Subject: Tracked underwater inspection vehicle, 40 a year

Hello,

We inspect harbour walls, intake tunnels and flooded tanks, in fresh water and in the sea. Divers are slow there, and vehicles that only swim stir up the silt. We need a tethered inspection vehicle that crawls on tracks, and can also lift off and swim. We expect to take 40 a year. It is a mid-priced working tool: cost matters, but a flooded vehicle costs us more.

It must work at 100 m depth (IP68), pass an 800 mm square hatch, stand no more than 400 mm high and weigh no more than 35 kg in air. On the floor it should reach 0.4 m/s, drag its tether with 80 N and straddle debris 80 mm high and 300 mm wide. Swimming, it must hold its place in a 0.5 m/s current from any side and hang within 5 degrees of level.

It carries a forward camera that looks 40 degrees up and down, with its own light, and 2 kg of instruments. One of these, a logger of 160 x 80 x 30 mm, needs a cover. It must lift off with all of them.

Our surface unit supplies 384 V DC, floating, up to 1 kW, on one pair that also carries the data. A third core is earth. We recover stuck vehicles by the tether, so its anchor must take 1,000 N straight up or straight astern. If the link drops, everything must stop within 2 seconds.

Our crews change worn tracks on the quay with hand tools. They must also reach the electronics without disturbing the sealed cable entries.

Please send us your proposal.

Regards,
Inspection fleet manager

# The design

**What the water, the floor and the tether ask**

1. **Load cases.** At 100 m every dry space sees 1 MPa. The tether pulls 1,000 N up or astern. A 0.5 m/s current on 0.25 m² of vehicle gives about 0.5 × 1,000 × 1.2 × 0.25 × 0.5² = 38 N, before the tether's own drag.

**Staying dry without a heavy hull**

2. **Open frame with a small round housing.** A flat-sided hull between the tracks would hold everything, but a clamped wall only 100 mm wide needs √(0.5 × 1 × 100² / 100) = 7 mm of aluminium at 100 MPa. A tube of 110 mm with a 4 mm wall sees 1 × 110 / (2 × 3.5) = 16 MPa at its thinnest sealed section. Two O-rings seal each end, and an acrylic dome closes the front.

3. **HDPE plates.** Polyethylene is slightly lighter than water. A side frame weighs about 0.7 kg; in aluminium it would weigh 2.0 kg and need more float. The decks are 20 mm thick so that their edges take M5 threads, and the frames are 15 mm.

**Swimming in any direction**

4. **Four horizontal thrusters at 45 degrees, two vertical.** Two fore-and-aft thrusters and one sideways would save a unit, but one gives only 52 N sideways against 38 N plus the tether. Four at 45 degrees give up to 4 × 52 × 0.71 = 147 N along either axis, less in practice, because two of them always run in reverse and the 1 kW cap applies. The vertical pair stands in wells through float and upper decks, above windows in the lower deck.

5. **Weight low, foam high.** Tracks and drives are the ballast. The drives make the tail heavy, so the float is hollowed in front and foam is bonded behind the motor cans and inside the tracks' tails.

**Tracks that live in sand**

6. **Moulded belt on spools.** A link chain would have dozens of pins grinding in grit. A rubber belt with an aramid cord has none. Its web is 5 mm thick, with 50 lugs outside and 50 drive teeth inside. Notched skirts along its edges keep stones from the wheels.

7. **Wheels and axles.** HDPE spools run on water-lubricated polymer bushes and fixed 12 mm axles of 316. If one wheel carries half the vehicle, each of its bushes passes on 75 N about 7 mm from a track plate, which gives 75 × 7 / 50 = 10 MPa in the axle's 8 mm ends. The rims of the first road wheel and the return roller run outside their neighbours' rims, so the wheels can overlap.

8. **Tension.** The idler slides in slots. Stop plates set it in 8 mm steps, and eccentrics on its axle cover the step between.

9. **A sealed drive in each track.** Motors in the main housing would sit 132 mm above the sprocket axes and need wet chains. Instead each track has a 60 W gearmotor in its own can.
   - Speed: 81 rpm × 12 teeth × 30.2 mm = 0.49 m/s.
   - Torque: 80 N of pull needs 80 / 2 × 0.0577 = 2.3 N m a side; the motor gives 4.9 rated and 10 peak.
   - Shaft: 10 N m gives 29 MPa of shear in the 12 mm section, before the key seat. The tightest spot is the gearbox's 3 mm key, with 10,000 / 4.6 / (1.2 × 11) = 165 MPa of bearing pressure at peak, below the 316 shaft's yield of about 205.
   - Seal: a 25 bar rotary seal takes the sea, with two O-rings behind it. The sea pushes the 14 mm shaft inward with 154 N, which two 6902 bearings carry.

**Being hauled out by the tail**

10. **Metal crossbar.** A tongue on the HDPE deck, 20 mm thick and 40 wide, would see 1,000 × 95 / 2,667 = 36 MPa, above the plastic's yield of about 25. A 12 mm aluminium bar sees 99 MPa at the same root and about 115 MPa at its middle, where bending and twist combine, against a yield of about 240. Tenons carry it in the side frames. The eye stands astern of the motor cans, so the tether clears them. It is a swivelling lifting point rated for 250 kg in every direction, because a pull astern would load an eye bolt crosswise, outside its rating. The bar's 12 mm of aluminium are short for an M10 thread, where 20 are usual, so the bolt goes through to a lock nut. Even at the middle of the upright ring, 24 mm above the bar, a pull astern puts only 1,000 × 24 / 14 = 1,700 N on the bolt, or 30 MPa, and bends the bar beside it with 1,000 × 30 / 490 = 61 MPa.

**Power, heat and leads**

11. **Supply.** An isolated converter makes 24 V; a line filter separates the data. Two four-channel speed controllers drive the thrusters, and the control board drives tracks, lamps and servo. It stops all drives 1 s after the last command.

12. **Heat.** Converter, controllers and brake chopper sit on an aluminium bar screwed to the rear cap. From the converter's middle the bar adds 0.066 / (200 × 0.000608) = 0.54 K/W, so 50 W of loss costs 27 K plus the joints and the controllers' share. The converter's temperature at full power is to be measured.

13. **Leads.** All enter the rear cap: ten potted penetrators, the tether socket, a depth sensor and a vent plug. Leads from the front run in channels under the float. Each track motor has a wet-mate plug, so a track leaves without opening the housing.

14. **Camera and payload.** A micro servo tilts the camera about the dome's centre, 45 degrees each way; 18 g at 30 mm needs only 0.005 N m of its 0.2. A round-topped hood on the lower deck covers the logger.

**Making 40 a year**

- Frames, decks, foam and top panel: milled from sheet, with no tooling.
- Housings, wheels, shafts and axles: turned, then drilled or milled.
- Crossbar, saddles, track plates, tray and hood: laser cut, then tapped, bent or rolled.
- Belts: press moulded. 80 a year from one shape justify a mould.
- Camera yoke and bulkhead: printed in PETG.
- Bought: thrusters, gearmotors, bearings, seals, connectors, camera and power units.

**Assembly and service**

1. Build each sealed drive and test it under vacuum.
2. Fit drive and axles to the inner track plate, slide the wheels on together, lay on the belt with the idler back, then close with the outer plate.
3. Put the penetrators into the bare rear cap, then add heat bar and tray.
4. Screw the rear flange to the cap and its saddle to the flange; hang this core, the front saddle, lamps and horizontal thrusters from the upper decks.
5. Join lower deck, crossbar, frames and upper works; add vertical thrusters and skins.
6. Slide the tube with its dome over the tray and test under vacuum.
7. Bolt on the tracks, plug them in, fit float and top panel, and trim in a tank.

For service, a track unit comes off by six bolts and one plug. To change a belt, take the unit off first, because the side skin stops the idler from going fully back; then remove the outer plate. The tube pulls forward off the tray, and every cable entry stays in place.

**Check against the brief**

One change named below is not yet in the model: it lacks the added ballast, whose weight, place and fixing have to be worked out.

- Hatch and height: met; 682 wide, 719 long, 353 high.
- Mass under 35 kg: estimated at 30 kg, to be weighed.
- 100 m: the tube's 16 MPa is far below its yield of about 240, and even an endless tube would buckle only at 2.2 × 69,000 × (4 / 110)³ = 7.3 MPa; seals and complete housings are to be pressure tested.
- Sea water: the wet aluminium is anodised, except for the two bare hubs on the outer track plates, and saddles and inner track plates carry four anodes; the anodes' life and the hubs' corrosion are to be tested.
- 0.4 m/s: not shown yet. The belts run at 0.49, but the water's drag at 0.4 is 38 × (0.4 / 0.5)² = 24 N, about all that the tracks can grip unaided; to be tested with the thrusters' help.
- 80 N drag: the motors give 170 N before losses. Grip is to be tested: the vehicle weighs only about 3.5 kg in water, so thrusters must press it down or help push.
- Debris 80 × 300 mm: met; the motor cans clear the floor by 105. Axle nuts hang lower, but stand 360 apart.
- Current: to be tested, once the tether's drag is worked out and added to the 38 N. The tracks stand in the lower part of the horizontal thrusters' wash.
- Level within 5 degrees: not met as drawn. It should hang 6 to 7 degrees off before trimming, so it depends on the tank trim. Before release, ballast must be added at the end that rides high and sized in that trim; its weight in water takes some of the thrust left for lift-off.
- Camera: tilt met, 45 degrees. The two lamps are fixed, so the light at full tilt is to be tested.
- Logger: met; 180 long and 35 high at 80 wide. Lift-off with 2 kg needs about 54 N of the vertical pair's 104, less grille losses: to be tested.
- Tether, 1,000 N: the crossbar holds it by calculation, both ways, and the swivelling lifting point's 250 kg covers both pulls. Its hold in the 12 mm bar and the path onward through the HDPE frames are to be tested. The eye is at the tail, so the vehicle hangs nose down.
- Supply: voltage, data pair and earth met. Thrust is capped so that the 24 V side takes no more than 900 W. At 95% efficiency the converter then draws 900 / 0.95 = 947 W of the 1 kW, which leaves 53 W for losses in filter and tether: to be tested.
- Link loss: set to 1 s, to be tested.
- Track change and access: met.
- Cost: not costed; parts and labour must be priced before release.

Other trade-offs: the belt is cured in its running shape, and its set bends may hold the sprocket back by up to 0.7 N m, an estimate to be tested. The tracks have no brake; only gearbox drag holds them, and shorted windings slow any creep. Whether that stops the vehicle on a slope when the link drops is still open; if a trial shows creep, the motors need brakes.

design.py (build123d, millimetres) builds the pieces and their assembly, and ends with product, the parts list, where each made piece names the folder of its shop programs. Its other words: bodies: what moves as one, the first standing still; joins: how the copies of a body hold; joints: a tree, each at 0 in the pose drawn; couples: gears, screws, belts and cables; rolls: how it runs on the floor; cables: drawn only; order: each copy with the way it comes from, and how far; show: about six seconds of the product at work; along: threaded on before the wire is fixed; yearly: how many are made in a year; spec: the ratings, loads, sizes and flows of such a product; drives: what moves each axis; tools: tool points with their payload. Part 1 of 4:

FILE: design.py
"""Tracked underwater inspection crawler: a plate frame with six thrusters between two rubber tracks."""

import math
from functools import cache

from build123d import *


SIDES = {"left": 1, "right": -1}  # the dome looks toward -y, so the robot's left is +x
PITCH = {2: 0.4, 3: 0.5, 4: 0.7, 5: 0.8, 6: 1, 8: 1.25, 10: 1.5, 12: 1.5, 16: 1.5}
CLEAR = {2: 2.4, 3: 3.4, 4: 4.5, 5: 5.5, 6: 6.6, 8: 9, 10: 11}
HEAD_ROOM = {3: 6, 4: 8, 5: 10, 6: 19}  # M6 with a large washer
LEAD_IN = 0.5
PLUG_PLAY = 0.2  # of a sealed plug in its bore; hard anodising on both takes 0.08 of it

# Frame
HALF_LENGTH, FRAME_X, FRAME_T = 235, 185, 15
FRAME_BOTTOM, FRAME_TOP, FRAME_CORNER = 102, 300, 25
FRAME_WINDOW = (-162, 215, 157, 268, 10)  # y from, y to, z from, z to, corner
SKIN_X, SKIN_T, SKIN_HALF_LENGTH, SKIN_CORNER = FRAME_X + FRAME_T, 3, 245, 10
SKIN_WINDOWS = [(-190, -44, 164, 268, 8), (-10, 10, 164, 268, 8), (44, 190, 164, 268, 8)]
DECK_T, DECK_CORNER = 20, 6
LOWER_Z, UPPER_Z = 126, FRAME_TOP - DECK_T
LOWER_NOTCH_X, LOWER_NOTCH_Y = 52, -118
WASH_WINDOW = (85, 170, -50, 80, 10)  # lets the vertical thrusters' wash through the lower deck
STRAP_SLOT = (-96, 22, 7)  # y, length, width
DECK_POCKETS = [(66, 152, -220, -66, 10), (-152, -66, -220, -66, 10), (-70, 70, -38, 80, 10)]  # underneath
POCKET_DEPTH, VENT_D = 15, 4  # a vent lets the air out of each pocket
UPPER_GAP_X = 58
LOWER_SCREW_Y, LOWER_SCREW_SINK = (-205, -115, 96, 130), 5.5  # under the skin
UPPER_SCREW_Y = (-200, -85, 85, 200)
POST_SCREWS = [(-208, 255), (224, 255)]  # y, z
TIE_HOLE, TIE_HOLE_D = (-217, 112), 4
EDGE_THREAD = 24
TRACK_BOLTS = [(-200, 114), (-90, 114), (90, 114), (190, 114), (-200, 155.5), (224, 155.5)]  # y, z
NUT_WINDOW_D, SKIN_SLOT_W = 15, 8  # slots let a skin lift out once the track bolts are slack
# The tether's anchor for 100 kgf stands astern of the motor cans and their plugs, on the tongue of a metal crossbar
EYE_Y, BAR_T, TONGUE_ROOT, TONGUE_TIP = 330, 12, 40, 30
BAR_MIDDLE, BAR_NECK, BAR_END_W = 40, (150, 28), 20  # neck: x, width
# The bar lies in a rebate under the deck's tail. Two tenons in each side frame take its twist, and a screw between them draws it home
TENON_Y, TENON_W, TENON_L, TENON_PLAY, MORTISE_RELIEF_D = (155, 213), 22, 14, 0.3, 4
BAR_SINK, BAR_THREAD = 8, 14

# Float and top panel
FLOAT_H, FLOAT_ROUND, NOTCH_CORNER = 50, 40, 10
FLOAT_NOTCHES = [(-UPPER_GAP_X, UPPER_GAP_X, -260, -178, NOTCH_CORNER), (-60, 60, 150, 260, NOTCH_CORNER)]
ARCH_R, WELL_D = 60, 100
CHANNEL_W, CHANNEL_DEPTH, CHANNEL_X, RISER_DEPTH = 26, 13, 69, 26  # cable channels
TURN_POCKET = (40, 84, 150, 226, 10)
RELIEF, MIDDLE_RELIEF, RELIEF_DEPTH = (70, 188, -208, -47, 10), (-90, 90, -168, -47, 10), 40  # underneath
# The foam on the cans stays above their underside and inside the circle of the lugs, so that obstacles meet metal or rubber first.
TRIM_R, TRIM_Z, TRIM_CORNER, TRIM_T, TRIM_GAP, TRIM_BLOCKS = 73, (-29, 24), 3, 44, 0.3, 3  # from the can's axis
TRACK_FOAM, TRACK_FOAM_T, TRACK_FOAM_BLOCKS = (96, 220, 123, 162, 8), 38, 2  # y from, y to, z from, z to, corner
CHEEK_T, CHEEK_INSET, CHEEK_HOLE_D = 23, 2, 28  # the foam that lines the tail of each outer track plate, beside the wheels' rims
SPACERS, SPACER_HOLE_D = [(175, -155), (105, -65), (175, 145), (105, 155)], 8
PANEL_T, PANEL_HALF_LENGTH = 3, HALF_LENGTH - FLOAT_ROUND
PERFORATION_D, PERFORATION_PITCH, PERFORATION_X = 7, 10, 185
GRILLE_OPENING, GRILLE_PITCH, GRILLE_CORNER = 11, 14, 2  # intake and finger guard of the vertical thrusters
COUNTERSINK_D = 6.8

# Round-topped payload hood on the lower deck
HOOD_FRONT, HOOD_LENGTH, HOOD_T, HOOD_SCREW_ANGLES = -58, 200, 1.5, (10, 170)
CRADLE_T, CRADLE_R, CRADLE_RISE = 10, 50, 5
CRADLE_Y = (HOOD_FRONT + CRADLE_T / 2, HOOD_FRONT + HOOD_LENGTH - CRADLE_T / 2)
CRADLE_SLOT, CRADLE_SCREW_X = (11, 16, 5), 30  # slot: height of its middle, length, width
CRADLE_HOLE_D, CRADLE_HOLE_PITCH = 3, 6
RIM_HOLE_R, RIM_HOLE_D = 45, 4  # three larger holes along the plate's rim

# Pressure housing
TUBE_Z, TUBE_D, TUBE_BORE, TUBE_LENGTH = 268, 110, 102, 280
TUBE_LAND, TUBE_LAND_DEPTH = 103, 26
TUBE_MOUTH = (106, 4)  # diameter, length of the ramp: wider than the fitted O-rings
FLANGE_D, FLANGE_T, FLANGE_BORE, FLANGE_PLUG = 116, 10, 88, 24
FLANGE_LEAD_IN = (94, 6)  # diameter, length: finds the bulkhead as the tube slides over the tray
JACK_R, JACK_L = 54, 20  # two screws push the tube off the rear flange
FLANGE_GROOVES, FLANGE_GROOVE = (-17, -23.5), (98.2, 4)  # for O-rings 97 x 3, which are stretched on
# On the dry side of the O-rings a canted-coil spring, squeezed by a fifth, bonds each flange to a bare band of the tube
CONTACT_AT, CONTACT_GROOVE, CONTACT_COIL = -29, (99.8, 2.5), 2
FACE_GROOVE = (91.4, 96.8, 1.55)  # for an O-ring 92 x 2
FRONT_FACE_Y = -182
REAR_FACE_Y = FRONT_FACE_Y + TUBE_LENGTH + 2 * FLANGE_T
RING_T, RING_SCREW_R = 8, 54.5
EAR_X, EAR_H, EAR_CORNER, EAR_ROOT = 65, 22, 2, 4.5  # round roots
EAR_HOLES = [(x, y) for x in (-61, 61) for y in (-7, 7)]
DOME_R, DOME_WALL, DOME_ROOT, BRIM_D, BRIM_T = 45, 4, 1, 101, 4
DOME_SEAT_D = 2 * (DOME_R - DOME_WALL) - 1  # the front flange reaches in under the whole of the dome's wall
CAP_T, CAP_PILOT, PORT_R, PORT_COUNT, PORT_HOLE_D = 10, 3, 35, 11, 10.2  # a ring spanner 21.2 across goes between the nuts
SOCKET_Z, VENT_Z = 16, -16
SADDLE_T, SADDLE_X, SADDLE_R, SADDLE_ARM, SADDLE_SCREW_X = 12, 80, 62, 32, 72
SADDLE_ANODE = (-70, -10)  # on the face toward the other saddle
SADDLE_Y = (FRONT_FACE_Y + FLANGE_T + SADDLE_T / 2, REAR_FACE_Y - FLANGE_T - SADDLE_T / 2)
DECK_SINK, LARGE_WASHER_D = {3: 5, 4: 7, 6: 8}, 18  # counterbores in the upper decks

# Inside the housing, heights from its axis
# The heat bridge is a bare bar on the rear cap: all that gets hot is pasted and screwed to it, and its tongue carries the tray.
BRIDGE_W, BRIDGE_T, BRIDGE_FRONT_Y, BRIDGE_REAR_Y = 38, 16, -17, REAR_FACE_Y - CAP_PILOT
BRIDGE_FOOT_H, BRIDGE_FOOT_T, BRIDGE_NOTCH, BRIDGE_HOLES = 31, 6, (12, 10), (24, 24)  # notch: width, height of its floor
EARTH_Y, TAG_T, TAG_REACH = 79, 0.8, 9
TRAY_T, TRAY_BEND_R, TRAY_FOOT, FOOT_W = 3, 3, 25, 36
TRAY_REAR_Y, TRAY_FRONT_Y = -3, -156
TRAY_BAYS = [(-35, 35, -146, -44, 3), (-24, 24, -60, TRAY_REAR_Y, 3)]
TRAY_WAY, GROMMET = (-29, 18), (13, 22, 1.5)  # hole for the converter's leads: y, diameter; its grommet: bore, lips' diameter and thickness
TRAY_SCREWS, FRONT_FOOT_SCREWS = [(-8, -10), (8, -10)], [(-10, -17), (10, -17)]
STANDOFF_D, STANDOFF_L, PCB_T = 4.2, 10, 1.6
BOARD_Z = STANDOFF_L - TRAY_T
BOARD_Y, BOARD_SIZE, BOARD_CORNER, BOARD_HOLES, BOARD_HOLE_D = -98, (66, 100), 3, (56, 86), 3.2
ESC_Y, ESC_SIZE, ESC_HOLES = (49, 5), (42, 42), (30.5, 30.5)
FUSE_Y, FUSE_SIZE, FUSE_HOLES = -30, (46, 22), (36, 0)
COMPUTER_Y, MODEM_Y, MODULE_SIZE, MODULE_HOLES = -70, -123, (56, 32), (42, 22)
CONVERTER_Y, CONVERTER_SIZE, CONVERTER_HOLES, CONVERTER_SINK = 49, (36, 110, 10), (16, 92), 5
FILTER_Y, FILTER_SIZE, FILTER_HOLES = 86, (30, 28, 14), (22, 0)
CHOPPER_Y, CHOPPER_SIZE, CHOPPER_HOLES = 28, (50, 14, 10), (40, 0)
PROBE_SIZE, FRONT_PROBE_R, REAR_PROBE_R, CAN_PROBE_R = (10, 3, 3), 40, 48.5, 25  # each leak probe lies at the bottom of its room
BULKHEAD_D, BULKHEAD_T, BULKHEAD_WAYS = FLANGE_BORE - 0.6, 4, (27, 16)
TILT_Y, TILT_RANGE = FRONT_FACE_Y - BRIM_T, 45
SERVO_BODY, SERVO_SCREWS = (-14, 8, -6, 17, 12), (-8.5, 19.5)  # micro servo: x from, x to, y from, y to, thickness
SERVO_WALL_X, SERVO_WALL_T, SERVO_WALL_NOSE, SERVO_WALL_H, SERVO_EAR_T = 1.5, 5, 13, 19, 2
SPLINE_D, HORN_T, HORN_SCREWS, PILOT_D = 4.8, 3, (-7, 7), 1.9
YOKE_X, YOKE_T, YOKE_W, YOKE_REACH, YOKE_PLATE = 15, 3, 22, 16.5, (36, 5)
CAMERA_SIZE, CAMERA_T, CAMERA_HOLES = 32, 5, 28
# Sockets of the control board: x, y from its middle
SOCKETS = {"supply": (0, 45), "left motor": (26, 22), "right motor": (-26, 22), "left lamp": (27, 1), "right lamp": (-27, 1),
           "left speed": (27, -12), "right speed": (-27, -12), "servo": (-27, -28), "computer": (12, -44), "depth": (-1, -44), "front leak": (-12, -44), "rear leak": (27, -28)}

# Lamps
LAMP_X, LAMP_FACE_Y, LAMP_D, LAMP_LENGTH, LAMP_FLAT = 149, -221, 45, 54, 21.5
LAMP_Z = UPPER_Z - LAMP_FLAT
LAMP_CAVITY, LAMP_WAY = (25, 11), (10, 48)  # diameter, depth
LAMP_GROOVE = (27.6, 31.8, 1.15)  # for an O-ring 28 x 1.5
LAMP_SCREWS, LAMP_PORT, LAMP_SEAT = (17.5, 28), 44, (18, 1.5)  # behind the face
BEZEL_D, BEZEL_T, BEZEL_BORE, BEZEL_SCREW_R, BEZEL_HOLE_D = 42, 7, 29, 18.7, 2.2
WINDOW_D, WINDOW_T, LED_T = 33, 4, 3
GASKET_T, WINDOW_RECESS = 1, 4.8  # a gasket between glass and bezel, squeezed by a fifth

# Thrusters
DUCT_D, DUCT_BORE, DUCT_L, MOTOR_D, NOSE = 95, 85, 45, 42, 60
FOOT_REACH, FOOT_SIZE, FOOT_HOLES, LEAD_AT = 51, 27, 19, 36
THRUSTER_X, THRUSTER_Y, THRUSTER_Z = 130, {"front": -113, "rear": 178}, UPPER_Z - FOOT_REACH
LIFT_X, LIFT_Y, LIFT_Z, LIFT_SINK = FRAME_X - FOOT_REACH, 15, 284, 3.5  # vertical thrusters
LEAD_HOLE_D = 22

# Tracks
PLATE_T, PLATE_GAP = 5, 115
INNER_X = SKIN_X + SKIN_T
OUTER_X = INNER_X + PLATE_T + PLATE_GAP
TRACK_X = INNER_X + PLATE_T + PLATE_GAP / 2
# The belt bends in a thin web with the cord in its middle, and the wheels run on that web; a skirt bonded along each edge keeps stones from them.
BELT_W, WEB, LUGS, FIRST_LUG = 112, 5, 50, 14
LUG_H, LUG_BASE, LUG_TIP, LUG_ROOT = 15, 18, 8, 3
SKIRT_H, SKIRT_T = 11, 5
SKIRT_NOTCH, SKIRT_SPINE = (4.5, 2), 2.5  # widths at its mouth and floor: they close round the wheels, so that the skirt adds no stiffness
TOOTH_H, TOOTH_BASE, TOOTH_TIP, TOOTH_W = 8, 12, 6, 22  # a drive tooth under each lug
CORD_W, CORD_T, WINDING_GROOVE = 100, 1, (2.5, 1.5)  # the cord is wound taut on ribs of the mould's core, which leave a groove at each pitch
ROAD_R, IDLER_R, SPROCKET_R = 49, 51, 55
ROAD_Z, AXIS_Z = ROAD_R + WEB + LUG_H, 136
IDLER_Z = AXIS_Z + SPROCKET_R - IDLER_R
ROAD_Y, IDLER_Y, ROLLER_Y, DRIVE_Y = (-234, -72, 70, 198), -270, -8, 280
PLATE_CORNERS = [(DRIVE_Y, AXIS_Z, 28), (-342, 142, 22), (-253, 48, 5), (220, 48, 5)]  # y, z, radius
PLATE_WINDOWS = [(-170, -40, 126, 154, 8), (20, 124, 126, 154, 8)]  # behind the side skin
SLOT_Y, ROW_Y, ROW_PITCH, ROW_HOLES, ROW_OFFSET = (-330, -252), -326, 8, 10, 12
SLACK_Y = -222  # the inner plate's slot runs on behind the side skin, far enough to free the belt's teeth all round
AXLE_D, AXLE_END, AXLE_THREAD, AXLE_HOLE = 12, 14, 11, 8.2
NUT_D, NUT_FLATS, NUT_FLAT_L, SHORT_NUT, LONG_NUT, LONG_NUT_THREAD = 13, 11, 4, 9, 23, 11  # spanner flats
# A hexagon key turns the idler's axle: its two eccentrics push off the tension plates, through one pitch of the rows, and its nuts then clamp it
TENSION_SIZE, TENSION_T = (8, 34), 3
ECCENTRIC_R, ECCENTRICITY, ECCENTRIC_SEAT, AXLE_SOCKET = 12, ROW_PITCH / 2, (10, 8.4, 2.8), (4, 5)  # seat: diameter, flats, length; socket: flats, depth
GUIDE_GAP, RIM_W, WHEEL_HUB_D, WHEEL_BORE, WAIST_D = 23, 16, 22, 13, 26
WIDE_GAP = 62  # the rims of the first road wheel and of the return roller run outside those of their neighbours
WHEEL_HOLES, WHEEL_HOLE_D, WHEEL_TYRE = 6, 25, 6  # lightening holes: count, diameter, rim left outside
BUSH_BORE, BUSH_D, BUSH_L, BUSH_FLANGE_D, BUSH_FLANGE_T = 12.1, 14, 11, 20, 1
WHEEL_SEAT, HUB_SEAT = BUSH_D - 0.08, BUSH_D - 0.06  # press fits; the track plates trap the flanges of the wheels' bushes
WHEEL_W = PLATE_GAP - 2 * BUSH_FLANGE_T - 1
IDLER_W = WHEEL_W - 2 * TENSION_T
CLINCH = {3: (4.2, 6.3, 1.5), 6: (8.7, 11, 4)}  # shank, body, height
ANODE_AT, ANODE_FLOOR = (150, 134), 5.5

# Track drive; z runs outward from the inner plate's inboard face
TEETH, GULLET_R, GULLET_AT, GULLET_FLARE = 12, 6.3, 51.5, 3  # the gullet clears a tooth all the way in and out
SPROCKET_HOLES = (26, 25)  # lightening holes: radius of their circle, diameter
DRUM_SCREW_R, SET_SCREW_THREAD = 24, 14
SHAFT_D, SHAFT_END, KEY_W, KEY_L, KEY_SEAT, KEYWAY = 12, 138, 4, 20, 2.5, 7.8  # key DIN 6885 A 4 x 4 x 20
SPROCKET_AT = TRACK_X - INNER_X
SEAL_TRACK, SEAL_TRACK_END, BEARING_SEAT, SEAL_RAMP = 14, 24, 15, 4  # the shaft steps up twice, so that no bearing or key seat rubs a seal or its track
CAN_D, CAN_BORE, CAN_LAND, CAN_LAND_DEPTH, CAN_FROM, CAN_TO = 62, 55, 56, 32, -153, -4
CAN_GROOVE, CAN_GROOVES_IN, CAN_SCREW_IN = (52, 3.15), (13, 19), 4  # for O-rings 52 x 2.5
CAN_MOUTH = (57.6, 7, 3)  # diameter, depth, ramp: wider than the free O-rings, which pass the screw holes untouched
DRIVE_PILOT, DRIVE_SCREW_R, DRIVE_PLUG_END = (30, 22), 22, -34
SEAL_BORE, SEAL_GROOVE, SEAL_AT = SEAL_TRACK + 0.3, (17.6, 2.65), (11, 5)  # for O-rings 14 x 2, squeezed by a tenth
# A pressure seal for 25 bar takes the sea, lip outward and backed by the floor of its seat; it and the O-rings behind it run on hard chrome.
LIP_SEAL = (24, 7)  # seat as for DIN 3760 14 x 24 x 7
CLIP_ROOM, CLIP_GROOVE = (25, 3), (12, 1.35)  # for a clip DIN 6799 12
BEARING_D, BEARING_W, BEARING_STOP = 28, 7, -3  # bearings 6902, on a seat ground to k5
COUPLING_D, COUPLING_END, COUPLING_DEPTH, COUPLING_SLOT = 18, -37, 17, (3.05, 14)
MOUNT_D, MOUNT_T, MOUNT_BORE, MOUNT_SCREW_R, MOUNT_SINK, DRAIN_D = 54, 10, 22, 24, 4.5, 3
GEARBOX_FACE = DRIVE_PLUG_END - MOUNT_T
GEARBOX_D, GEARBOX_PILOT, GEARBOX_SCREW_R, GEARMOTOR_L = 42, (25, 2), 17.5, 106
GEARBOX_SHAFT, GEARBOX_KEY = (8, 22), (3, 14, 5.2)  # key DIN 6885 A 3 x 3 x 14: width, length, height of its top
HEADER_Y, HEADER_SIZE = -8, (16, 7, 5)  # the gearmotor's keyed socket
# The can's screws stand on the wet side of the O-rings, so the thick wall of the cover's well runs on past them and keeps their holes blind.
COVER_HEAD, COVER_PLUG, COVER_FLOOR, COVER_BORE, COVER_WELL = 26, 23, 5, 46, (38, CAN_SCREW_IN + 3)  # well: diameter, height of its rim
# Wet socket and vacuum test plug stand on top of the cover's head, the one leaning forward and the other aft, each with a straight way in.
COVER_PORT_LEAN, COVER_SEAT = 25, (22, 2)  # spot face: diameter, depth
HUB_D, HUB_T, HUB_PILOT, HUB_SCREW_R, HUB_SINK = 36, 7, (18, 4.5), 13.5, 3.2
HUB_RING = (14.5, 2)  # the bush swells into this groove and keys itself
PENETRATOR_H, FITTING_STEM, PENETRATOR_STEM, PENETRATOR_NUT = 16, 12, 20, (14, 5)  # nut: flats, height
WET_HEXAGON, WET_NOSE = (18, 10), (16, 24)  # wet-mate socket of the micro circular size: flats or diameter, and height
WET_SLEEVE, WET_BODY, WET_BOOT = (21, 42), (15.5, 54), (9, 64)  # its plug: diameters, and heights when mated

UP = (Align.CENTER, Align.CENTER, Align.MIN)
DOWN = (Align.CENTER, Align.CENTER, Align.MAX)


# Sketches and features that several pieces share
def polar(radius, count, start=0):
    return [(radius * math.cos(a), radius * math.sin(a)) for a in (math.radians(start + 360 * k / count) for k in range(count))]


def corners(size, y=0):
    return sorted({(sx * size[0] / 2, y + sy * size[1] / 2) for sx in (-1, 1) for sy in (-1, 1)})


def level(points, z):
    return [(x, y, z) for x, y in points]


def radial(radius, z, count, start=0):
    """Places round a cylinder, each with its z pointing outward."""
    return [Rot(0, 0, start + 360 * k / count) * Pos(radius, 0, z) * Rot(0, 90, 0) for k in range(count)]


def underside(points, z=0):
    return [Pos(x, y, z) * Rot(180, 0, 0) for x, y in points]


def panel(x0, x1, y0, y1, radius, mode=Mode.ADD):
    with Locations(((x0 + x1) / 2, (y0 + y1) / 2)):
        RectangleRounded(abs(x1 - x0), abs(y1 - y0), radius, mode=mode)


def slot(a, b, width, mode=Mode.ADD):
    with Locations(((a[0] + b[0]) / 2, (a[1] + b[1]) / 2)):
        SlotCenterToCenter(math.dist(a, b), width, rotation=math.degrees(math.atan2(b[1] - a[1], b[0] - a[0])), mode=mode)


def holes(places, diameter, depth):
    with Locations(*places):
        Cylinder(diameter / 2, depth, align=DOWN, mode=Mode.SUBTRACT)


def drilled_depth(size, depth):
    return depth + 2 * PITCH[size]


def tapped(places, size, depth):
    """Blind tapped holes."""
    holes(places, size, depth)
    holes(places, round(size - PITCH[size], 1), drilled_depth(size, depth))


def counterbored(places, size, sink, depth):
    holes(places, CLEAR[size], depth)
    holes(places, HEAD_ROOM[size], sink)


def half_section(points):
    """The section of a round piece from (diameter, z) corners."""
    with BuildSketch(Plane.XZ) as section:
        with BuildLine():
            Polyline(*[(d / 2, z) for d, z in points], close=True)
        make_face()
    return section.sketch


def ring_section(d0, d1, z0, z1):
    return half_section([(d0, z0), (d1, z0), (d1, z1), (d0, z1)])


def grooves(d0, d1, width, middles):
    for z in middles:
        revolve(ring_section(d0, d1, z - width / 2, z + width / 2), Axis.Z, mode=Mode.SUBTRACT)


def tangents(circles):
    """The outward normal's angle on the straight from each circle to the next, anticlockwise."""
    return [math.atan2(b[1] - a[1], b[0] - a[0]) - math.acos((a[2] - b[2]) / math.dist(a[:2], b[:2])) for a, b in zip(circles, circles[1:] + circles[:1])]


def rim_point(circle, angle, grow=0):
    return (circle[0] + (circle[2] + grow) * math.cos(angle), circle[1] + (circle[2] + grow) * math.sin(angle))


def wrapped(circles, grow=0):
    """The face inside a band laid round circles."""
    normals = tangents(circles)
    with BuildSketch() as face:
        with BuildLine():
            for k, circle in enumerate(circles):
                come, go = normals[k - 1], normals[k]
                ThreePointArc(*(rim_point(circle, a, grow) for a in (come, come + (go - come) % math.tau / 2, go)))
                Line(rim_point(circle, go, grow), rim_point(circles[(k + 1) % len(circles)], go, grow))
        make_face()
    return face.sketch


# Frame
LIFT_SCREWS = [(LIFT_Y + y, LIFT_Z + z) for y, z in corners((FOOT_HOLES, FOOT_HOLES))]
UPPER_SCREWS = [(y, UPPER_Z + DECK_T / 2) for y in UPPER_SCREW_Y]
LOWER_SCREWS = [(y, LOWER_Z + DECK_T / 2) for y in LOWER_SCREW_Y]
BAR_SCREWS = [(sum(TENON_Y) / 2, LOWER_Z + BAR_T / 2)]
MORTISES, MORTISE = [(y, LOWER_Z + BAR_T / 2) for y in TENON_Y], (TENON_W + TENON_PLAY, BAR_T + TENON_PLAY)
MORTISE_CORNERS = [(y + i, j) for y, z in MORTISES for i, j in corners(MORTISE, z)]


@cache
def make_left_side_frame():
    with BuildPart() as frame:
        with BuildSketch() as outline:
            with Locations((0, (FRAME_BOTTOM + FRAME_TOP) / 2)):
                Rectangle(2 * HALF_LENGTH, FRAME_TOP - FRAME_BOTTOM)
            fillet(outline.vertices().group_by(Axis.Y)[0], FRAME_CORNER)
            panel(*FRAME_WINDOW, mode=Mode.SUBTRACT)
            with Locations(*MORTISES):
                Rectangle(*MORTISE, mode=Mode.SUBTRACT)
        extrude(amount=FRAME_T)
        holes(level(MORTISE_CORNERS, FRAME_T), MORTISE_RELIEF_D, FRAME_T)
        holes(level(UPPER_SCREWS, FRAME_T), CLEAR[5], FRAME_T)
        holes(level(TRACK_BOLTS, FRAME_T), CLEAR[6], FRAME_T)
        holes([(ROLLER_Y, AXIS_Z, FRAME_T)], NUT_WINDOW_D, FRAME_T)
        counterbored(level(LOWER_SCREWS, FRAME_T), 5, LOWER_SCREW_SINK, FRAME_T)
        counterbored(level(LIFT_SCREWS, FRAME_T), 3, LIFT_SINK, FRAME_T)
        counterbored(level(BAR_SCREWS, FRAME_T), 6, BAR_SINK, FRAME_T)
        holes(level(POST_SCREWS, FRAME_T), 5, FRAME_T)
        holes([(*TIE_HOLE, FRAME_T)], TIE_HOLE_D, FRAME_T)
    return frame.part


def make_right_side_frame():
    with BuildPart() as frame:
        mirror(make_left_side_frame(), about=Plane.YZ)
    return frame.part


def make_side_skin():
    with BuildPart() as skin:
        with BuildSketch() as outline:
            with Locations((0, (FRAME_BOTTOM + FRAME_TOP) / 2)):
                Rectangle(2 * SKIN_HALF_LENGTH, FRAME_TOP - FRAME_BOTTOM)
            fillet(outline.vertices().group_by(Axis.Y)[0], FRAME_CORNER)
            fillet(outline.vertices().group_by(Axis.Y)[-1], SKIN_CORNER)
            for window in SKIN_WINDOWS:
                panel(*window, mode=Mode.SUBTRACT)
            for y, z in TRACK_BOLTS:
                slot((y, z), (y, FRAME_BOTTOM), SKIN_SLOT_W, Mode.SUBTRACT)
            slot((ROLLER_Y, AXIS_Z), (ROLLER_Y, FRAME_BOTTOM), NUT_WINDOW_D, Mode.SUBTRACT)
        extrude(amount=SKIN_T)
        holes(level(UPPER_SCREWS + POST_SCREWS, SKIN_T), CLEAR[5], SKIN_T)
    return skin.part


def edge_places(side, ys):
    return [Pos(side * FRAME_X, y, DECK_T / 2) * Rot(0, side * 90, 0) for y in ys]


CRADLE_SCREWS = [(side * CRADLE_SCREW_X, y) for y in CRADLE_Y for side in SIDES.values()]
VENTS = [((x0 + x1) / 2, (y0 + y1) / 2) for x0, x1, y0, y1, _ in DECK_POCKETS]
BAR_FRONT_Y = TENON_Y[0] - TENON_W / 2
REBATE_Y = BAR_FRONT_Y - 1


def make_lower_deck():
    with BuildPart() as deck:
        with BuildSketch() as outline:
            Rectangle(2 * FRAME_X, 2 * HALF_LENGTH)
            with Locations((0, LOWER_NOTCH_Y)):
                Rectangle(2 * LOWER_NOTCH_X, HALF_LENGTH, align=(Align.CENTER, Align.MAX), mode=Mode.SUBTRACT)
            fillet(outline.vertices(), DECK_CORNER)
            for side in SIDES.values():
                panel(side * WASH_WINDOW[0], side * WASH_WINDOW[1], *WASH_WINDOW[2:], mode=Mode.SUBTRACT)
            with Locations((0, STRAP_SLOT[0])):
                SlotOverall(*STRAP_SLOT[1:], mode=Mode.SUBTRACT)
        extrude(amount=DECK_T)
        with BuildSketch():
            for pocket in DECK_POCKETS:
                panel(*pocket)
        extrude(amount=POCKET_DEPTH, mode=Mode.SUBTRACT)
        with Locations((0, REBATE_Y)):
            Box(2 * FRAME_X, HALF_LENGTH - REBATE_Y, BAR_T, align=(Align.CENTER, Align.MIN, Align.MIN), mode=Mode.SUBTRACT)
        holes(level(VENTS, DECK_T), VENT_D, DECK_T)
        holes(level(CRADLE_SCREWS, DECK_T), CLEAR[4], DECK_T)
        for side in SIDES.values():
            tapped(edge_places(side, LOWER_SCREW_Y), 5, EDGE_THREAD)
    return deck.part


BAR_SEATS = [Pos(side * FRAME_X, y, BAR_T / 2) * Rot(0, side * 90, 0) for side in SIDES.values() for y, _ in BAR_SCREWS]


def make_crossbar():
    """As wide as bending and twist ask; it is drawn as it lies in the robot."""
    neck_x, neck_w = BAR_NECK
    with BuildPart() as bar:
        with BuildSketch() as outline:
            Polygon((0, HALF_LENGTH - BAR_MIDDLE), (neck_x, HALF_LENGTH - neck_w), (FRAME_X - BAR_END_W, BAR_FRONT_Y), (FRAME_X, BAR_FRONT_Y), (FRAME_X, HALF_LENGTH),
                    (TONGUE_ROOT / 2, HALF_LENGTH), (TONGUE_TIP / 2, EYE_Y + TONGUE_TIP / 2), (0, EYE_Y + TONGUE_TIP / 2), align=None)
            mirror(about=Plane.YZ)
            fillet(outline.vertices().group_by(Axis.Y)[-1], TONGUE_TIP / 2 - 1)
            fillet([v for v in outline.vertices() if abs(v.X) < FRAME_X - 1 and v.Y < HALF_LENGTH + 1], DECK_CORNER)
            with Locations(*[(side * (FRAME_X + TENON_L / 2), y) for side in SIDES.values() for y in TENON_Y]):
                Rectangle(TENON_L, TENON_W)
            chamfer([v for v in outline.vertices() if abs(v.X) > FRAME_X + 1], 2 * LEAD_IN)
        extrude(amount=BAR_T, dir=(0, 0, 1))
        holes([(0, EYE_Y, BAR_T)], CLEAR[10], BAR_T)
        tapped(BAR_SEATS, 6, BAR_THREAD)
    return bar.part


def thruster_place(side, end):
    """A horizontal thruster: its nose (z) points inward at 45 degrees, its foot (x) up."""
    nose = (-side, -1 if end == "front" else 1, 0)
    return Plane((side * THRUSTER_X, THRUSTER_Y[end], THRUSTER_Z), x_dir=(0, 0, 1), z_dir=nose).location


def spot(place, x=0, y=0, z=0):
    return tuple((place * Pos(x, y, z)).position)


FOOT_SCREWS = {end: [spot(thruster_place(1, end), FOOT_REACH, y, z)[:2] for y, z in corners((FOOT_HOLES, FOOT_HOLES))] for end in THRUSTER_Y}
FRONT_LEAD = spot(thruster_place(1, "front"), z=LEAD_AT)[:2]
LAMP_LEAD = (LAMP_X, LAMP_FACE_Y + LAMP_PORT)
LAMP_DECK_SCREWS = [(LAMP_X, LAMP_FACE_Y + behind) for behind in LAMP_SCREWS]
SADDLE_DECK_SCREWS = [(SADDLE_SCREW_X, y) for y in SADDLE_Y]
SPACER_THREAD = 9


@cache
def make_left_upper_deck():
    with BuildPart() as deck:
        with BuildSketch() as outline:
            with Locations((UPPER_GAP_X, 0)):
                Rectangle(FRAME_X - UPPER_GAP_X, 2 * HALF_LENGTH, align=(Align.MIN, Align.CENTER))
            fillet(outline.vertices(), DECK_CORNER)
            with Locations((LIFT_X + WELL_D / 2, LIFT_Y)):
                SlotCenterToCenter(WELL_D, WELL_D, mode=Mode.SUBTRACT)
        extrude(amount=DECK_T)
        holes(level([FRONT_LEAD, LAMP_LEAD], DECK_T), LEAD_HOLE_D, DECK_T)
        for size, points in ((3, FOOT_SCREWS["front"] + FOOT_SCREWS["rear"]), (4, LAMP_DECK_SCREWS), (6, SADDLE_DECK_SCREWS)):
            counterbored(level(points, DECK_T), size, DECK_SINK[size], DECK_T)
        tapped(level(SPACERS, DECK_T), 3, SPACER_THREAD)
        tapped(edge_places(1, UPPER_SCREW_Y), 5, EDGE_THREAD)
    return deck.part


def make_right_upper_deck():
    with BuildPart() as deck:
        mirror(make_left_upper_deck(), about=Plane.YZ)
    return deck.part


LAMP_JOINS, FRONT_JOINS = (CHANNEL_X, -143), (CHANNEL_X, -100)  # where the leads reach the long channel
RISER = ((169, 46), (77, 138))  # the vertical thruster's lead comes down this channel
ALL_SPACERS = [(side * x, y) for side in SIDES.values() for x, y in SPACERS]
WELLS = [(side * LIFT_X, LIFT_Y) for side in SIDES.values()]
RELIEF_VENTS = [(side * (RELIEF[0] + RELIEF[1]) / 2, (RELIEF[2] + RELIEF[3]) / 2) for side in SIDES.values()]


def channel_plan():
    with BuildSketch() as plan:
        slot(LAMP_JOINS, (CHANNEL_X, TURN_POCKET[2] + CHANNEL_W), CHANNEL_W)
        panel(*TURN_POCKET)
        mirror(about=Plane.YZ)
    return plan.sketch


def riser_plan():
    with BuildSketch() as plan:
        slot(*RISER, CHANNEL_W)
        mirror(about=Plane.YZ)
    return plan.sketch


def relief_plan():
    with BuildSketch() as plan:
        panel(*RELIEF)
        mirror(about=Plane.YZ)
        panel(*MIDDLE_RELIEF)
    return plan.sketch


def make_float():
    with BuildPart() as block:
        Box(2 * SKIN_X, 2 * HALF_LENGTH, FLOAT_H, align=UP)
        fillet(block.edges().filter_by(Axis.X).group_by(Axis.Z)[-1], FLOAT_ROUND)
        with BuildSketch():
            for notch in FLOAT_NOTCHES:
                panel(*notch)
        extrude(amount=FLOAT_H, mode=Mode.SUBTRACT)
        with Locations((0, 0, TUBE_Z - FRAME_TOP)):
            Cylinder(ARCH_R, 2 * HALF_LENGTH, rotation=(90, 0, 0), mode=Mode.SUBTRACT)
        holes(level(WELLS, FLOAT_H), WELL_D, FLOAT_H)
        holes(level(ALL_SPACERS + RELIEF_VENTS, FLOAT_H), SPACER_HOLE_D, FLOAT_H)
        extrude(relief_plan(), amount=RELIEF_DEPTH, dir=(0, 0, 1), mode=Mode.SUBTRACT)
        extrude(channel_plan(), amount=CHANNEL_DEPTH, dir=(0, 0, 1), mode=Mode.SUBTRACT)
        extrude(riser_plan(), amount=RISER_DEPTH, dir=(0, 0, 1), mode=Mode.SUBTRACT)
    return block.part


def make_trim_block():
    with BuildPart() as block:
        with BuildSketch() as outline:
            Circle(TRIM_R)
            Circle((CAN_D + TRIM_GAP) / 2, mode=Mode.SUBTRACT)
            with Locations((CAN_D / 10, TRIM_Z[0])):
                Rectangle(TRIM_R, TRIM_Z[1] - TRIM_Z[0], align=Align.MIN, mode=Mode.INTERSECT)
            fillet([v for v in outline.vertices() if abs(v.Y) > 1], TRIM_CORNER)
        extrude(amount=TRIM_T)
    return block.part


def make_track_foam():
    with BuildPart() as block:
        with BuildSketch():
            panel(*TRACK_FOAM)
        extrude(amount=TRACK_FOAM_T)
    return block.part


GRILLE_STEPS = range(-3 * GRILLE_PITCH, WELL_D // 2, GRILLE_PITCH)
GRILLES = [(x + i, y + j) for x, y in WELLS for j in GRILLE_STEPS for i in GRILLE_STEPS if math.hypot(i, j) < WELL_D / 2 + 1]
GRILLE_MARGIN = (GRILLE_OPENING + PERFORATION_D) / 2 + 2
PERFORATIONS = [(x, y) for y in range(-PANEL_HALF_LENGTH, PANEL_HALF_LENGTH + 1, PERFORATION_PITCH) for x in range(-PERFORATION_X, PERFORATION_X + 1, PERFORATION_PITCH)
                if (x, y) not in ALL_SPACERS and not (abs(x) < FLOAT_NOTCHES[1][1] and y > FLOAT_NOTCHES[1][2])
                and all(max(abs(x - i), abs(y - j)) > GRILLE_MARGIN for i, j in GRILLES)]


def panel_outline():
    with BuildSketch() as outline:
        Rectangle(2 * SKIN_X, 2 * PANEL_HALF_LENGTH)
        panel(*FLOAT_NOTCHES[1][:4], DECK_CORNER / 2, mode=Mode.SUBTRACT)
    return outline.sketch


def make_top_panel():
    with BuildSketch() as outline:
        add(panel_outline())
        with Locations(*[p for p in PERFORATIONS if abs(p[1]) == PANEL_HALF_LENGTH]):
            Circle(PERFORATION_D / 2, mode=Mode.SUBTRACT)
    with BuildSketch() as grille:
        with Locations(*GRILLES):
            RectangleRounded(GRILLE_OPENING, GRILLE_OPENING, GRILLE_CORNER)
    field = grille.wires() + [Wire.make_circle(PERFORATION_D / 2, Plane((x, y, 0))) for x, y in PERFORATIONS if abs(y) < PANEL_HALF_LENGTH]
    with BuildPart() as top:
        extrude(Face(outline.wire(), field), amount=PANEL_T, dir=(0, 0, 1), clean=False)
        with Locations(*level(ALL_SPACERS, PANEL_T)):
            CounterSinkHole(CLEAR[3] / 2, COUNTERSINK_D / 2, PANEL_T, counter_sink_angle=90)
    return top.part


CRADLE_THREAD, HOOD_THREAD = 11, 7.5
CRADLE_FEET = [Pos(side * CRADLE_SCREW_X, 0, CRADLE_T / 2) * Rot(90, 0, 0) for side in SIDES.values()]


def hood_screws(radius, z):
    return [Pos(0, CRADLE_RISE) * radial(radius, z, 1, angle)[0] for angle in HOOD_SCREW_ANGLES]


RIM_HOLES = [(x, y + CRADLE_RISE) for x, y in polar(RIM_HOLE_R, 6, 30) if y > 0]
CRADLE_HOLES = [(x, y) for y in range(CRADLE_HOLE_PITCH, CRADLE_R + CRADLE_RISE, CRADLE_HOLE_PITCH) for x in range(-7 * CRADLE_HOLE_PITCH, CRADLE_R, CRADLE_HOLE_PITCH)
                if math.hypot(x, y - CRADLE_RISE) < CRADLE_R - 4 and not (y < 20 and abs(x) == CRADLE_SCREW_X) and not (y < 26 and x == 0)
                and all((place.position - Vector(x, y)).length > 7 for place in hood_screws(CRADLE_R - HOOD_THREAD, 0))
                and all(math.dist((x, y), hole) > CRADLE_HOLE_PITCH for hole in RIM_HOLES)]
HOOD_HOLES = [place for z in (CRADLE_T / 2, HOOD_LENGTH - CRADLE_T / 2) for place in hood_screws(CRADLE_R + HOOD_T, z)]


def round_top(radius):
    with BuildSketch() as face:
        with BuildLine():
            Polyline((-radius, CRADLE_RISE), (-radius, 0), (radius, 0), (radius, CRADLE_RISE))
            CenterArc((0, CRADLE_RISE), radius, 0, 180)
        make_face()
    return face.sketch


def make_hood():
    with BuildPart() as hood:
        extrude(round_top(CRADLE_R + HOOD_T), amount=HOOD_LENGTH, dir=(0, 0, 1))
        extrude(round_top(CRADLE_R), amount=HOOD_LENGTH, dir=(0, 0, 1), mode=Mode.SUBTRACT)
        holes(HOOD_HOLES, CLEAR[3], 2 * HOOD_T)
    return hood.part


def make_cradle_plate():
    with BuildPart() as plate:
        with BuildSketch():
            add(round_top(CRADLE_R))
            with Locations((0, CRADLE_SLOT[0])):
                SlotOverall(*CRADLE_SLOT[1:], rotation=90, mode=Mode.SUBTRACT)
        extrude(amount=CRADLE_T, dir=(0, 0, 1))
        holes(level(CRADLE_HOLES, CRADLE_T), CRADLE_HOLE_D, CRADLE_T)
        holes(level(RIM_HOLES, CRADLE_T), RIM_HOLE_D, CRADLE_T)
        tapped(CRADLE_FEET, 4, CRADLE_THREAD)
        tapped(hood_screws(CRADLE_R, CRADLE_T / 2), 3, HOOD_THREAD)
    return plate.part


# Pressure housing; z points out of the end that a piece closes
def tube_section(outside, bore, land, land_depth, lead_in, length):
    """A tube with a seal land at each end; lead_in runs from the land to the end face."""
    mouth = [(bore, land_depth + 0.5), (land, land_depth), *lead_in, (outside - 0.6, 0), (outside, 0.3)]
    return mouth + [(d, length - z) for d, z in reversed(mouth)]


TUBE_SECTION = tube_section(TUBE_D, TUBE_BORE, TUBE_LAND, TUBE_LAND_DEPTH, [(TUBE_LAND, TUBE_MOUTH[1]), (TUBE_MOUTH[0], 0)], TUBE_LENGTH)
RING_SCREWS, JACK_SCREWS = polar(RING_SCREW_R, 6, 30), polar(JACK_R, 2, 60)
FLANGE_END = -FLANGE_T - FLANGE_PLUG
FLANGE_FUNNEL = [(FLANGE_BORE, FLANGE_END + FLANGE_LEAD_IN[1]), (FLANGE_LEAD_IN[0], FLANGE_END)]
FLANGE_INSIDE = [(FLANGE_BORE + 0.6, 0), (FLANGE_BORE, -0.3), *FLANGE_FUNNEL]
DOME_FLANGE_INSIDE = [(DOME_SEAT_D + 0.6, 0), (DOME_SEAT_D, -0.3), (DOME_SEAT_D, -FLANGE_T), (FLANGE_BORE, -FLANGE_T - (FLANGE_BORE - DOME_SEAT_D) / 2), *FLANGE_FUNNEL]
PLUG_D = TUBE_LAND - PLUG_PLAY
EAR_BLANK_D = 132


def make_pressure_tube():
    with BuildPart() as tube:
        revolve(half_section(TUBE_SECTION), Axis.Z)
    return tube.part


def eared_outline():
    with BuildSketch() as outline:
        Circle(FLANGE_D / 2)
        RectangleRounded(2 * EAR_X, EAR_H, EAR_CORNER)
        fillet([v for v in outline.vertices() if abs(abs(v.Y) - EAR_H / 2) < 0.01 and abs(v.X) < FLANGE_D / 2], EAR_ROOT)
    return outline.sketch


def tube_flange(inside, screws):
    with BuildPart() as flange:
        extrude(eared_outline(), amount=-FLANGE_T)
        revolve(half_section([(0, -FLANGE_T), (PLUG_D, -FLANGE_T), (PLUG_D, FLANGE_END + 1), (PLUG_D - 2, FLANGE_END), (0, FLANGE_END)]), Axis.Z)
        revolve(half_section([(0, 0), *inside, (0, FLANGE_END)]), Axis.Z, mode=Mode.SUBTRACT)
        grooves(FLANGE_GROOVE[0], TUBE_D, FLANGE_GROOVE[1], FLANGE_GROOVES)
        grooves(CONTACT_GROOVE[0], TUBE_D, CONTACT_GROOVE[1], [CONTACT_AT])
        revolve(ring_section(*FACE_GROOVE[:2], -FACE_GROOVE[2], 0), Axis.Z, mode=Mode.SUBTRACT)
        holes(screws, 3, FLANGE_T)
        holes(EAR_HOLES, CLEAR[3], FLANGE_T)
    return flange.part


def make_sealing_flange():
    return tube_flange(FLANGE_INSIDE, RING_SCREWS + JACK_SCREWS)


def make_dome_flange():
    return tube_flange(DOME_FLANGE_INSIDE, RING_SCREWS)


RING_OPENING = 2 * (DOME_R + DOME_ROOT) + 0.4
RING_BORE = [(BRIM_D + 1.4, 0), (BRIM_D + 0.4, LEAD_IN), (BRIM_D + 0.4, BRIM_T), (RING_OPENING, BRIM_T), (RING_OPENING, RING_T)]


def make_dome_ring():
    with BuildPart() as ring:
        extrude(eared_outline(), amount=RING_T)
        revolve(half_section([(0, 0), *RING_BORE, (0, RING_T)]), Axis.Z, mode=Mode.SUBTRACT)
        holes(level(RING_SCREWS + EAR_HOLES, RING_T), CLEAR[3], RING_T)
    return ring.part


def make_dome():
    inside = DOME_R - DOME_WALL
    with BuildPart() as dome:
        with BuildSketch(Plane.XZ) as section:
            with BuildLine():
                Polyline((inside, BRIM_T), (inside, 0), (BRIM_D / 2, 0), (BRIM_D / 2, BRIM_T), (DOME_R, BRIM_T))
                CenterArc((0, BRIM_T), DOME_R, 0, 90)
                Line((0, BRIM_T + DOME_R), (0, BRIM_T + inside))
                CenterArc((0, BRIM_T), inside, 0, 90)
            make_face()
            fillet(section.vertices().sort_by_distance((DOME_R, BRIM_T, 0))[0], DOME_ROOT)
        revolve(axis=Axis.Z)
    return dome.part


SENSOR_PORT, *PORTS = polar(PORT_R, PORT_COUNT, -90)
CAP_PILOT_D, CAP_THREAD = FLANGE_BORE - 0.2, 8.2
CAP_SECTION = [(0, -CAP_PILOT), (CAP_PILOT_D - 1, -CAP_PILOT), (CAP_PILOT_D, LEAD_IN - CAP_PILOT), (CAP_PILOT_D, 0), (FLANGE_D, 0),
               (FLANGE_D, CAP_T - LEAD_IN), (FLANGE_D - 1, CAP_T), (0, CAP_T)]


def make_rear_cap():
    with BuildPart() as cap:
        revolve(half_section(CAP_SECTION), Axis.Z)
        holes(level(RING_SCREWS + JACK_SCREWS, CAP_T), CLEAR[3], CAP_T)
        holes(level(PORTS, CAP_T), PORT_HOLE_D, CAP_T + CAP_PILOT)  # M10 penetrators, each drawn tight by a nut inside, so that no lead turns
        holes(level([SENSOR_PORT, (0, VENT_Z)], CAP_T), 10, CAP_T + CAP_PILOT)  # M10 depth sensor and vent plug
        holes([(0, SOCKET_Z, CAP_T)], 12, CAP_T + CAP_PILOT)  # M12 x 1.5 tether socket
        tapped(underside(corners(BRIDGE_HOLES), -CAP_PILOT), 4, CAP_THREAD)
    return cap.part


SADDLE_TOP, SADDLE_THREAD, SADDLE_SEAT_R = UPPER_Z - TUBE_Z, 14, JACK_R + 2
SADDLE_SEATS = [Pos(side * SADDLE_SCREW_X, SADDLE_TOP, SADDLE_T / 2) * Rot(-90, 0, 0) for side in SIDES.values()]

def make_saddle():
    with BuildPart() as saddle:
        with BuildSketch() as outline:
            Circle(SADDLE_R)
            with Locations((0, SADDLE_TOP)):
                Rectangle(2 * SADDLE_X, SADDLE_ARM, align=(Align.CENTER, Align.MAX))
                Rectangle(2 * SADDLE_X, SADDLE_R, align=(Align.CENTER, Align.MIN), mode=Mode.SUBTRACT)
            fillet([v for v in outline.vertices() if abs(v.Y - SADDLE_TOP + SADDLE_ARM) < 0.01], DECK_CORNER)
            with Locations((0, SADDLE_R / 2)):
                SlotCenterToCenter(SADDLE_R, 2 * SADDLE_SEAT_R, rotation=90, mode=Mode.SUBTRACT)
        extrude(amount=SADDLE_T)
        holes(level(EAR_HOLES, SADDLE_T), 3, SADDLE_T)
        tapped(SADDLE_SEATS, 6, SADDLE_THREAD)
        holes([(*SADDLE_ANODE, SADDLE_T)], 4, SADDLE_T)
    return saddle.part


# Inside the housing; these pieces lie as in the robot, with the tube's axis at z = 0
UPPER_POSTS = corners(BOARD_HOLES, BOARD_Y) + corners(FUSE_HOLES, FUSE_Y)
LOWER_POSTS = corners(MODULE_HOLES, COMPUTER_Y) + corners(MODULE_HOLES, MODEM_Y)
FRONT_FOOT_HOLES = [Pos(x, TRAY_FRONT_Y, z) * Rot(90, 0, 0) for x, z in FRONT_FOOT_SCREWS]


BRIDGE_TOP, BRIDGE_THREAD, EARTH_THREAD = BRIDGE_T / 2, 7, 6.5
CONVERTER_SCREWS, FILTER_SCREWS = corners(CONVERTER_HOLES, CONVERTER_Y), corners(FILTER_HOLES, FILTER_Y)
ESC_SCREWS = [point for y in ESC_Y for point in corners(ESC_HOLES, y)]
BRIDGE_FOOT_HOLES = [Pos(x, BRIDGE_REAR_Y, z) * Rot(-90, 0, 0) for x, z in corners(BRIDGE_HOLES)]


def bridge_flank(y):
    return Plane((BRIDGE_W / 2, y, 0), x_dir=(0, 1, 0), z_dir=(1, 0, 0)).location


CHOPPER_SEATS = [bridge_flank(CHOPPER_Y + y) for y, _ in corners(CHOPPER_HOLES)]


def make_heat_bridge():
    heel, foot = BRIDGE_REAR_Y - BRIDGE_FOOT_T, BRIDGE_FOOT_H / 2
    with BuildPart() as bridge:
        with BuildSketch(Plane.YZ):
            Polygon((BRIDGE_FRONT_Y, 0), (TRAY_REAR_Y, 0), (TRAY_REAR_Y, -BRIDGE_TOP), (heel, -BRIDGE_TOP), (heel, -foot), (BRIDGE_REAR_Y, -foot),
                    (BRIDGE_REAR_Y, foot), (heel, foot), (heel, BRIDGE_TOP), (BRIDGE_FRONT_Y, BRIDGE_TOP), align=None)
        extrude(amount=BRIDGE_W / 2, both=True)
        with Locations(*[(0, heel, end * (BRIDGE_NOTCH[1] + foot)) for end in (1, -1)]):  # for the tether socket's cores and the vent
            Box(BRIDGE_NOTCH[0], BRIDGE_FOOT_T, BRIDGE_FOOT_H, align=(Align.CENTER, Align.MIN, Align.CENTER), mode=Mode.SUBTRACT)
        holes(BRIDGE_FOOT_HOLES, CLEAR[4], BRIDGE_FOOT_T)
        holes(level(TRAY_SCREWS, BRIDGE_TOP), 4, BRIDGE_TOP)
        counterbored(level(CONVERTER_SCREWS, BRIDGE_TOP), 3, CONVERTER_SINK, BRIDGE_T)
        tapped(level(ESC_SCREWS + FILTER_SCREWS, BRIDGE_TOP), 3, BRIDGE_THREAD)
        tapped(CHOPPER_SEATS, 3, BRIDGE_THREAD)
        tapped([bridge_flank(EARTH_Y)], 4, EARTH_THREAD)
    return bridge.part


def make_tray():
    bay_y = TRAY_BAYS[0][3]
    with BuildPart() as tray:
        with BuildSketch(Plane.YZ) as side:
            Polygon((TRAY_FRONT_Y, -TRAY_FOOT), (TRAY_FRONT_Y + TRAY_T, -TRAY_FOOT), (TRAY_FRONT_Y + TRAY_T, -TRAY_T), (bay_y, -TRAY_T), (bay_y, 0), (TRAY_FRONT_Y, 0), align=None)
            for corner, radius in (((TRAY_FRONT_Y, 0), TRAY_BEND_R + TRAY_T), ((TRAY_FRONT_Y + TRAY_T, -TRAY_T), TRAY_BEND_R)):
                fillet(side.vertices().sort_by_distance((*corner, 0))[0], radius)
        extrude(amount=FOOT_W / 2, both=True)
        with BuildSketch():
            for bay in TRAY_BAYS:
                panel(*bay)
        extrude(amount=-TRAY_T)
        holes([(0, TRAY_WAY[0])], TRAY_WAY[1], TRAY_T)
        holes(UPPER_POSTS + LOWER_POSTS, STANDOFF_D, TRAY_T)
        holes(TRAY_SCREWS, CLEAR[4], TRAY_T)
        holes(FRONT_FOOT_HOLES, CLINCH[3][0], TRAY_T)
    return tray.part


def make_control_board():
    with BuildPart() as board:
        with BuildSketch():
            RectangleRounded(*BOARD_SIZE, BOARD_CORNER)
        extrude(amount=PCB_T)
        holes(level(corners(BOARD_HOLES), PCB_T), BOARD_HOLE_D, PCB_T)
    return board.part


def make_bulkhead():
    """Steadies the tray in the front flange and carries the servo; z points forward from the tray's foot."""
    axis = TRAY_FRONT_Y - TILT_Y
    _, _, front, back, thick = SERVO_BODY
    with BuildPart() as bulkhead:
        Cylinder(BULKHEAD_D / 2, BULKHEAD_T, align=UP)
        chamfer(bulkhead.edges().filter_by(GeomType.CIRCLE), LEAD_IN)
        with BuildSketch(Plane.YZ.offset(SERVO_WALL_X)):
            panel(-SERVO_WALL_H / 2, SERVO_WALL_H / 2, 0, axis + SERVO_WALL_NOSE, 3)
            with Locations((0, axis - (front + back) / 2)):
                Rectangle(thick + 0.6, back - front + 0.6, mode=Mode.SUBTRACT)
            with Locations(*[(0, axis - y) for y in SERVO_SCREWS]):
                Circle(PILOT_D / 2, mode=Mode.SUBTRACT)
        extrude(amount=-SERVO_WALL_T)
        holes([(side * BULKHEAD_WAYS[0], 0, BULKHEAD_T) for side in SIDES.values()], BULKHEAD_WAYS[1], BULKHEAD_T)
        holes(level(FRONT_FOOT_SCREWS, BULKHEAD_T), CLEAR[3], BULKHEAD_T)
    return bulkhead.part


def horn_screws(x):
    return [Pos(0, y) * radial(x, 0, 1)[0] for y in HORN_SCREWS]


def make_camera_yoke():
    """The tilt axis is x; z points forward."""
    size, thick = YOKE_PLATE
    with BuildPart() as yoke:
        with BuildSketch(Plane.XY.offset(YOKE_REACH)):
            RectangleRounded(size, size, 3)
        extrude(amount=thick)
        with BuildSketch(Plane.YZ.offset(YOKE_X)):
            Circle(YOKE_W / 2)
            Rectangle(YOKE_W, YOKE_REACH, align=(Align.CENTER, Align.MIN))
        extrude(amount=YOKE_T)
        holes(radial(YOKE_X + YOKE_T, 0, 1), SPLINE_D, YOKE_T)  # lets a driver reach the horn's own screw
        holes(horn_screws(YOKE_X + YOKE_T), CLEAR[2], YOKE_T)
        holes(level(corners((CAMERA_HOLES, CAMERA_HOLES)), YOKE_REACH + thick), PILOT_D, thick)
    return yoke.part


# Lamps; z points forward, y up
BEZEL_SCREWS, BEZEL_THREAD, LAMP_THREAD = polar(BEZEL_SCREW_R, 6), 5, 8.5
LAMP_SECTION = [(0, -LAMP_LENGTH), (LAMP_D - 4, -LAMP_LENGTH), (LAMP_D, 2 - LAMP_LENGTH), (LAMP_D, -LEAD_IN), (LAMP_D - 1, 0), (LAMP_CAVITY[0], 0),
                (LAMP_CAVITY[0], -LAMP_CAVITY[1]), (LAMP_WAY[0], -LAMP_CAVITY[1]), (LAMP_WAY[0], -LAMP_WAY[1]), (0, -LAMP_WAY[1])]
BEZEL_SECTION = [(WINDOW_D + 0.4, WINDOW_RECESS), (WINDOW_D + 0.4, 0), (BEZEL_D, 0), (BEZEL_D, BEZEL_T - 0.3), (BEZEL_D - 0.6, BEZEL_T),
                 (BEZEL_BORE + 2, BEZEL_T), (BEZEL_BORE, BEZEL_T - 1), (BEZEL_BORE, WINDOW_RECESS)]
LAMP_PORT_THREAD = FITTING_STEM + 2.5


def lamp_top(behind, height=LAMP_FLAT):
    return Pos(0, height, -behind) * Rot(-90, 0, 0)


def make_lamp_body():
    seat = LAMP_FLAT - LAMP_SEAT[1]
    with BuildPart() as lamp:
        revolve(half_section(LAMP_SECTION), Axis.Z)
        split(bisect_by=Plane.XZ.offset(-LAMP_FLAT), keep=Keep.TOP)
        revolve(ring_section(*LAMP_GROOVE[:2], -LAMP_GROOVE[2], 0), Axis.Z, mode=Mode.SUBTRACT)
        tapped(BEZEL_SCREWS, 2, BEZEL_THREAD)
        tapped([lamp_top(behind) for behind in LAMP_SCREWS], 4, LAMP_THREAD)
        holes([lamp_top(LAMP_PORT)], *LAMP_SEAT)
        tapped([lamp_top(LAMP_PORT, seat)], 10, LAMP_PORT_THREAD)
        holes([lamp_top(LAMP_PORT, seat)], 8.5, seat)
    return lamp.part


def make_lamp_bezel():
    with BuildPart() as bezel:
        revolve(half_section(BEZEL_SECTION), Axis.Z)
        holes(level(BEZEL_SCREWS, BEZEL_T), BEZEL_HOLE_D, BEZEL_T)
    return bezel.part


# Tracks; flat pieces are drawn with x along the robot and y up
BELT_WHEELS = [(IDLER_Y, IDLER_Z, IDLER_R), (ROAD_Y[0], ROAD_Z, ROAD_R), (ROAD_Y[-1], ROAD_Z, ROAD_R), (DRIVE_Y, AXIS_Z, SPROCKET_R)]
BELT_NORMALS = tangents(BELT_WHEELS)
BELT_WRAPS = [(BELT_NORMALS[k] - BELT_NORMALS[k - 1]) % math.tau for k in range(4)]
BELT_RUNS = [math.dist(rim_point(BELT_WHEELS[k], BELT_NORMALS[k]), rim_point(BELT_WHEELS[(k + 1) % 4], BELT_NORMALS[k])) for k in range(4)]
BELT_INSIDE = sum(BELT_RUNS) + sum(wheel[2] * wrap for wheel, wrap in zip(BELT_WHEELS, BELT_WRAPS))
BELT_PITCH = (BELT_INSIDE - math.tau * SPROCKET_R) / (LUGS - TEETH)
CORD = TEETH * BELT_PITCH / math.tau - SPROCKET_R  # depth of the cord, and so of the pitch line, under the inner face


def on_belt(along):
    """A place on the belt's inner face, y pointing outward, at a distance along the pitch line from the top of the idler."""
    for wheel, normal, wrap, run in zip(BELT_WHEELS, BELT_NORMALS, BELT_WRAPS, BELT_RUNS):
        along -= wrap * (wheel[2] + CORD)
        if along <= run:
            angle = normal + min(along, 0) / (wheel[2] + CORD)
            return Pos(*rim_point(wheel, angle)) * Rot(0, 0, math.degrees(angle) - 90) * Pos(-max(along, 0), 0)
        along -= run


def belt_places(count, shift=0):
    """Evenly spaced places round the belt, that many pitches on from the first lug."""
    return [on_belt((FIRST_LUG + (shift + k * LUGS / count) * BELT_PITCH) % (LUGS * BELT_PITCH)) for k in range(count)]


LUG_PLACES, GROOVE_PLACES, NOTCH_PLACES = belt_places(LUGS), belt_places(LUGS, 1 / 2), belt_places(2 * LUGS, 1 / 4)
MESHED_TOOTH = max(LUG_PLACES, key=lambda place: place.position.X).position
SPROCKET_ANGLE = math.degrees(math.atan2(MESHED_TOOTH.Y - AXIS_Z, MESHED_TOOTH.X - DRIVE_Y))


def taper(base, tip, y0, y1, mode=Mode.ADD):
    """A trapezium from its base at y0 to its tip at y1; its flanks run on past the base, into what it stands on."""
    foot, root = y0 - math.copysign(2, y1 - y0), base + 2 * (base - tip) / abs(y1 - y0)
    outline = [(-root / 2, foot), (root / 2, foot), (tip / 2, y1), (-tip / 2, y1)]
    Polygon(*outline[::1 if y1 > y0 else -1], align=None, mode=mode)
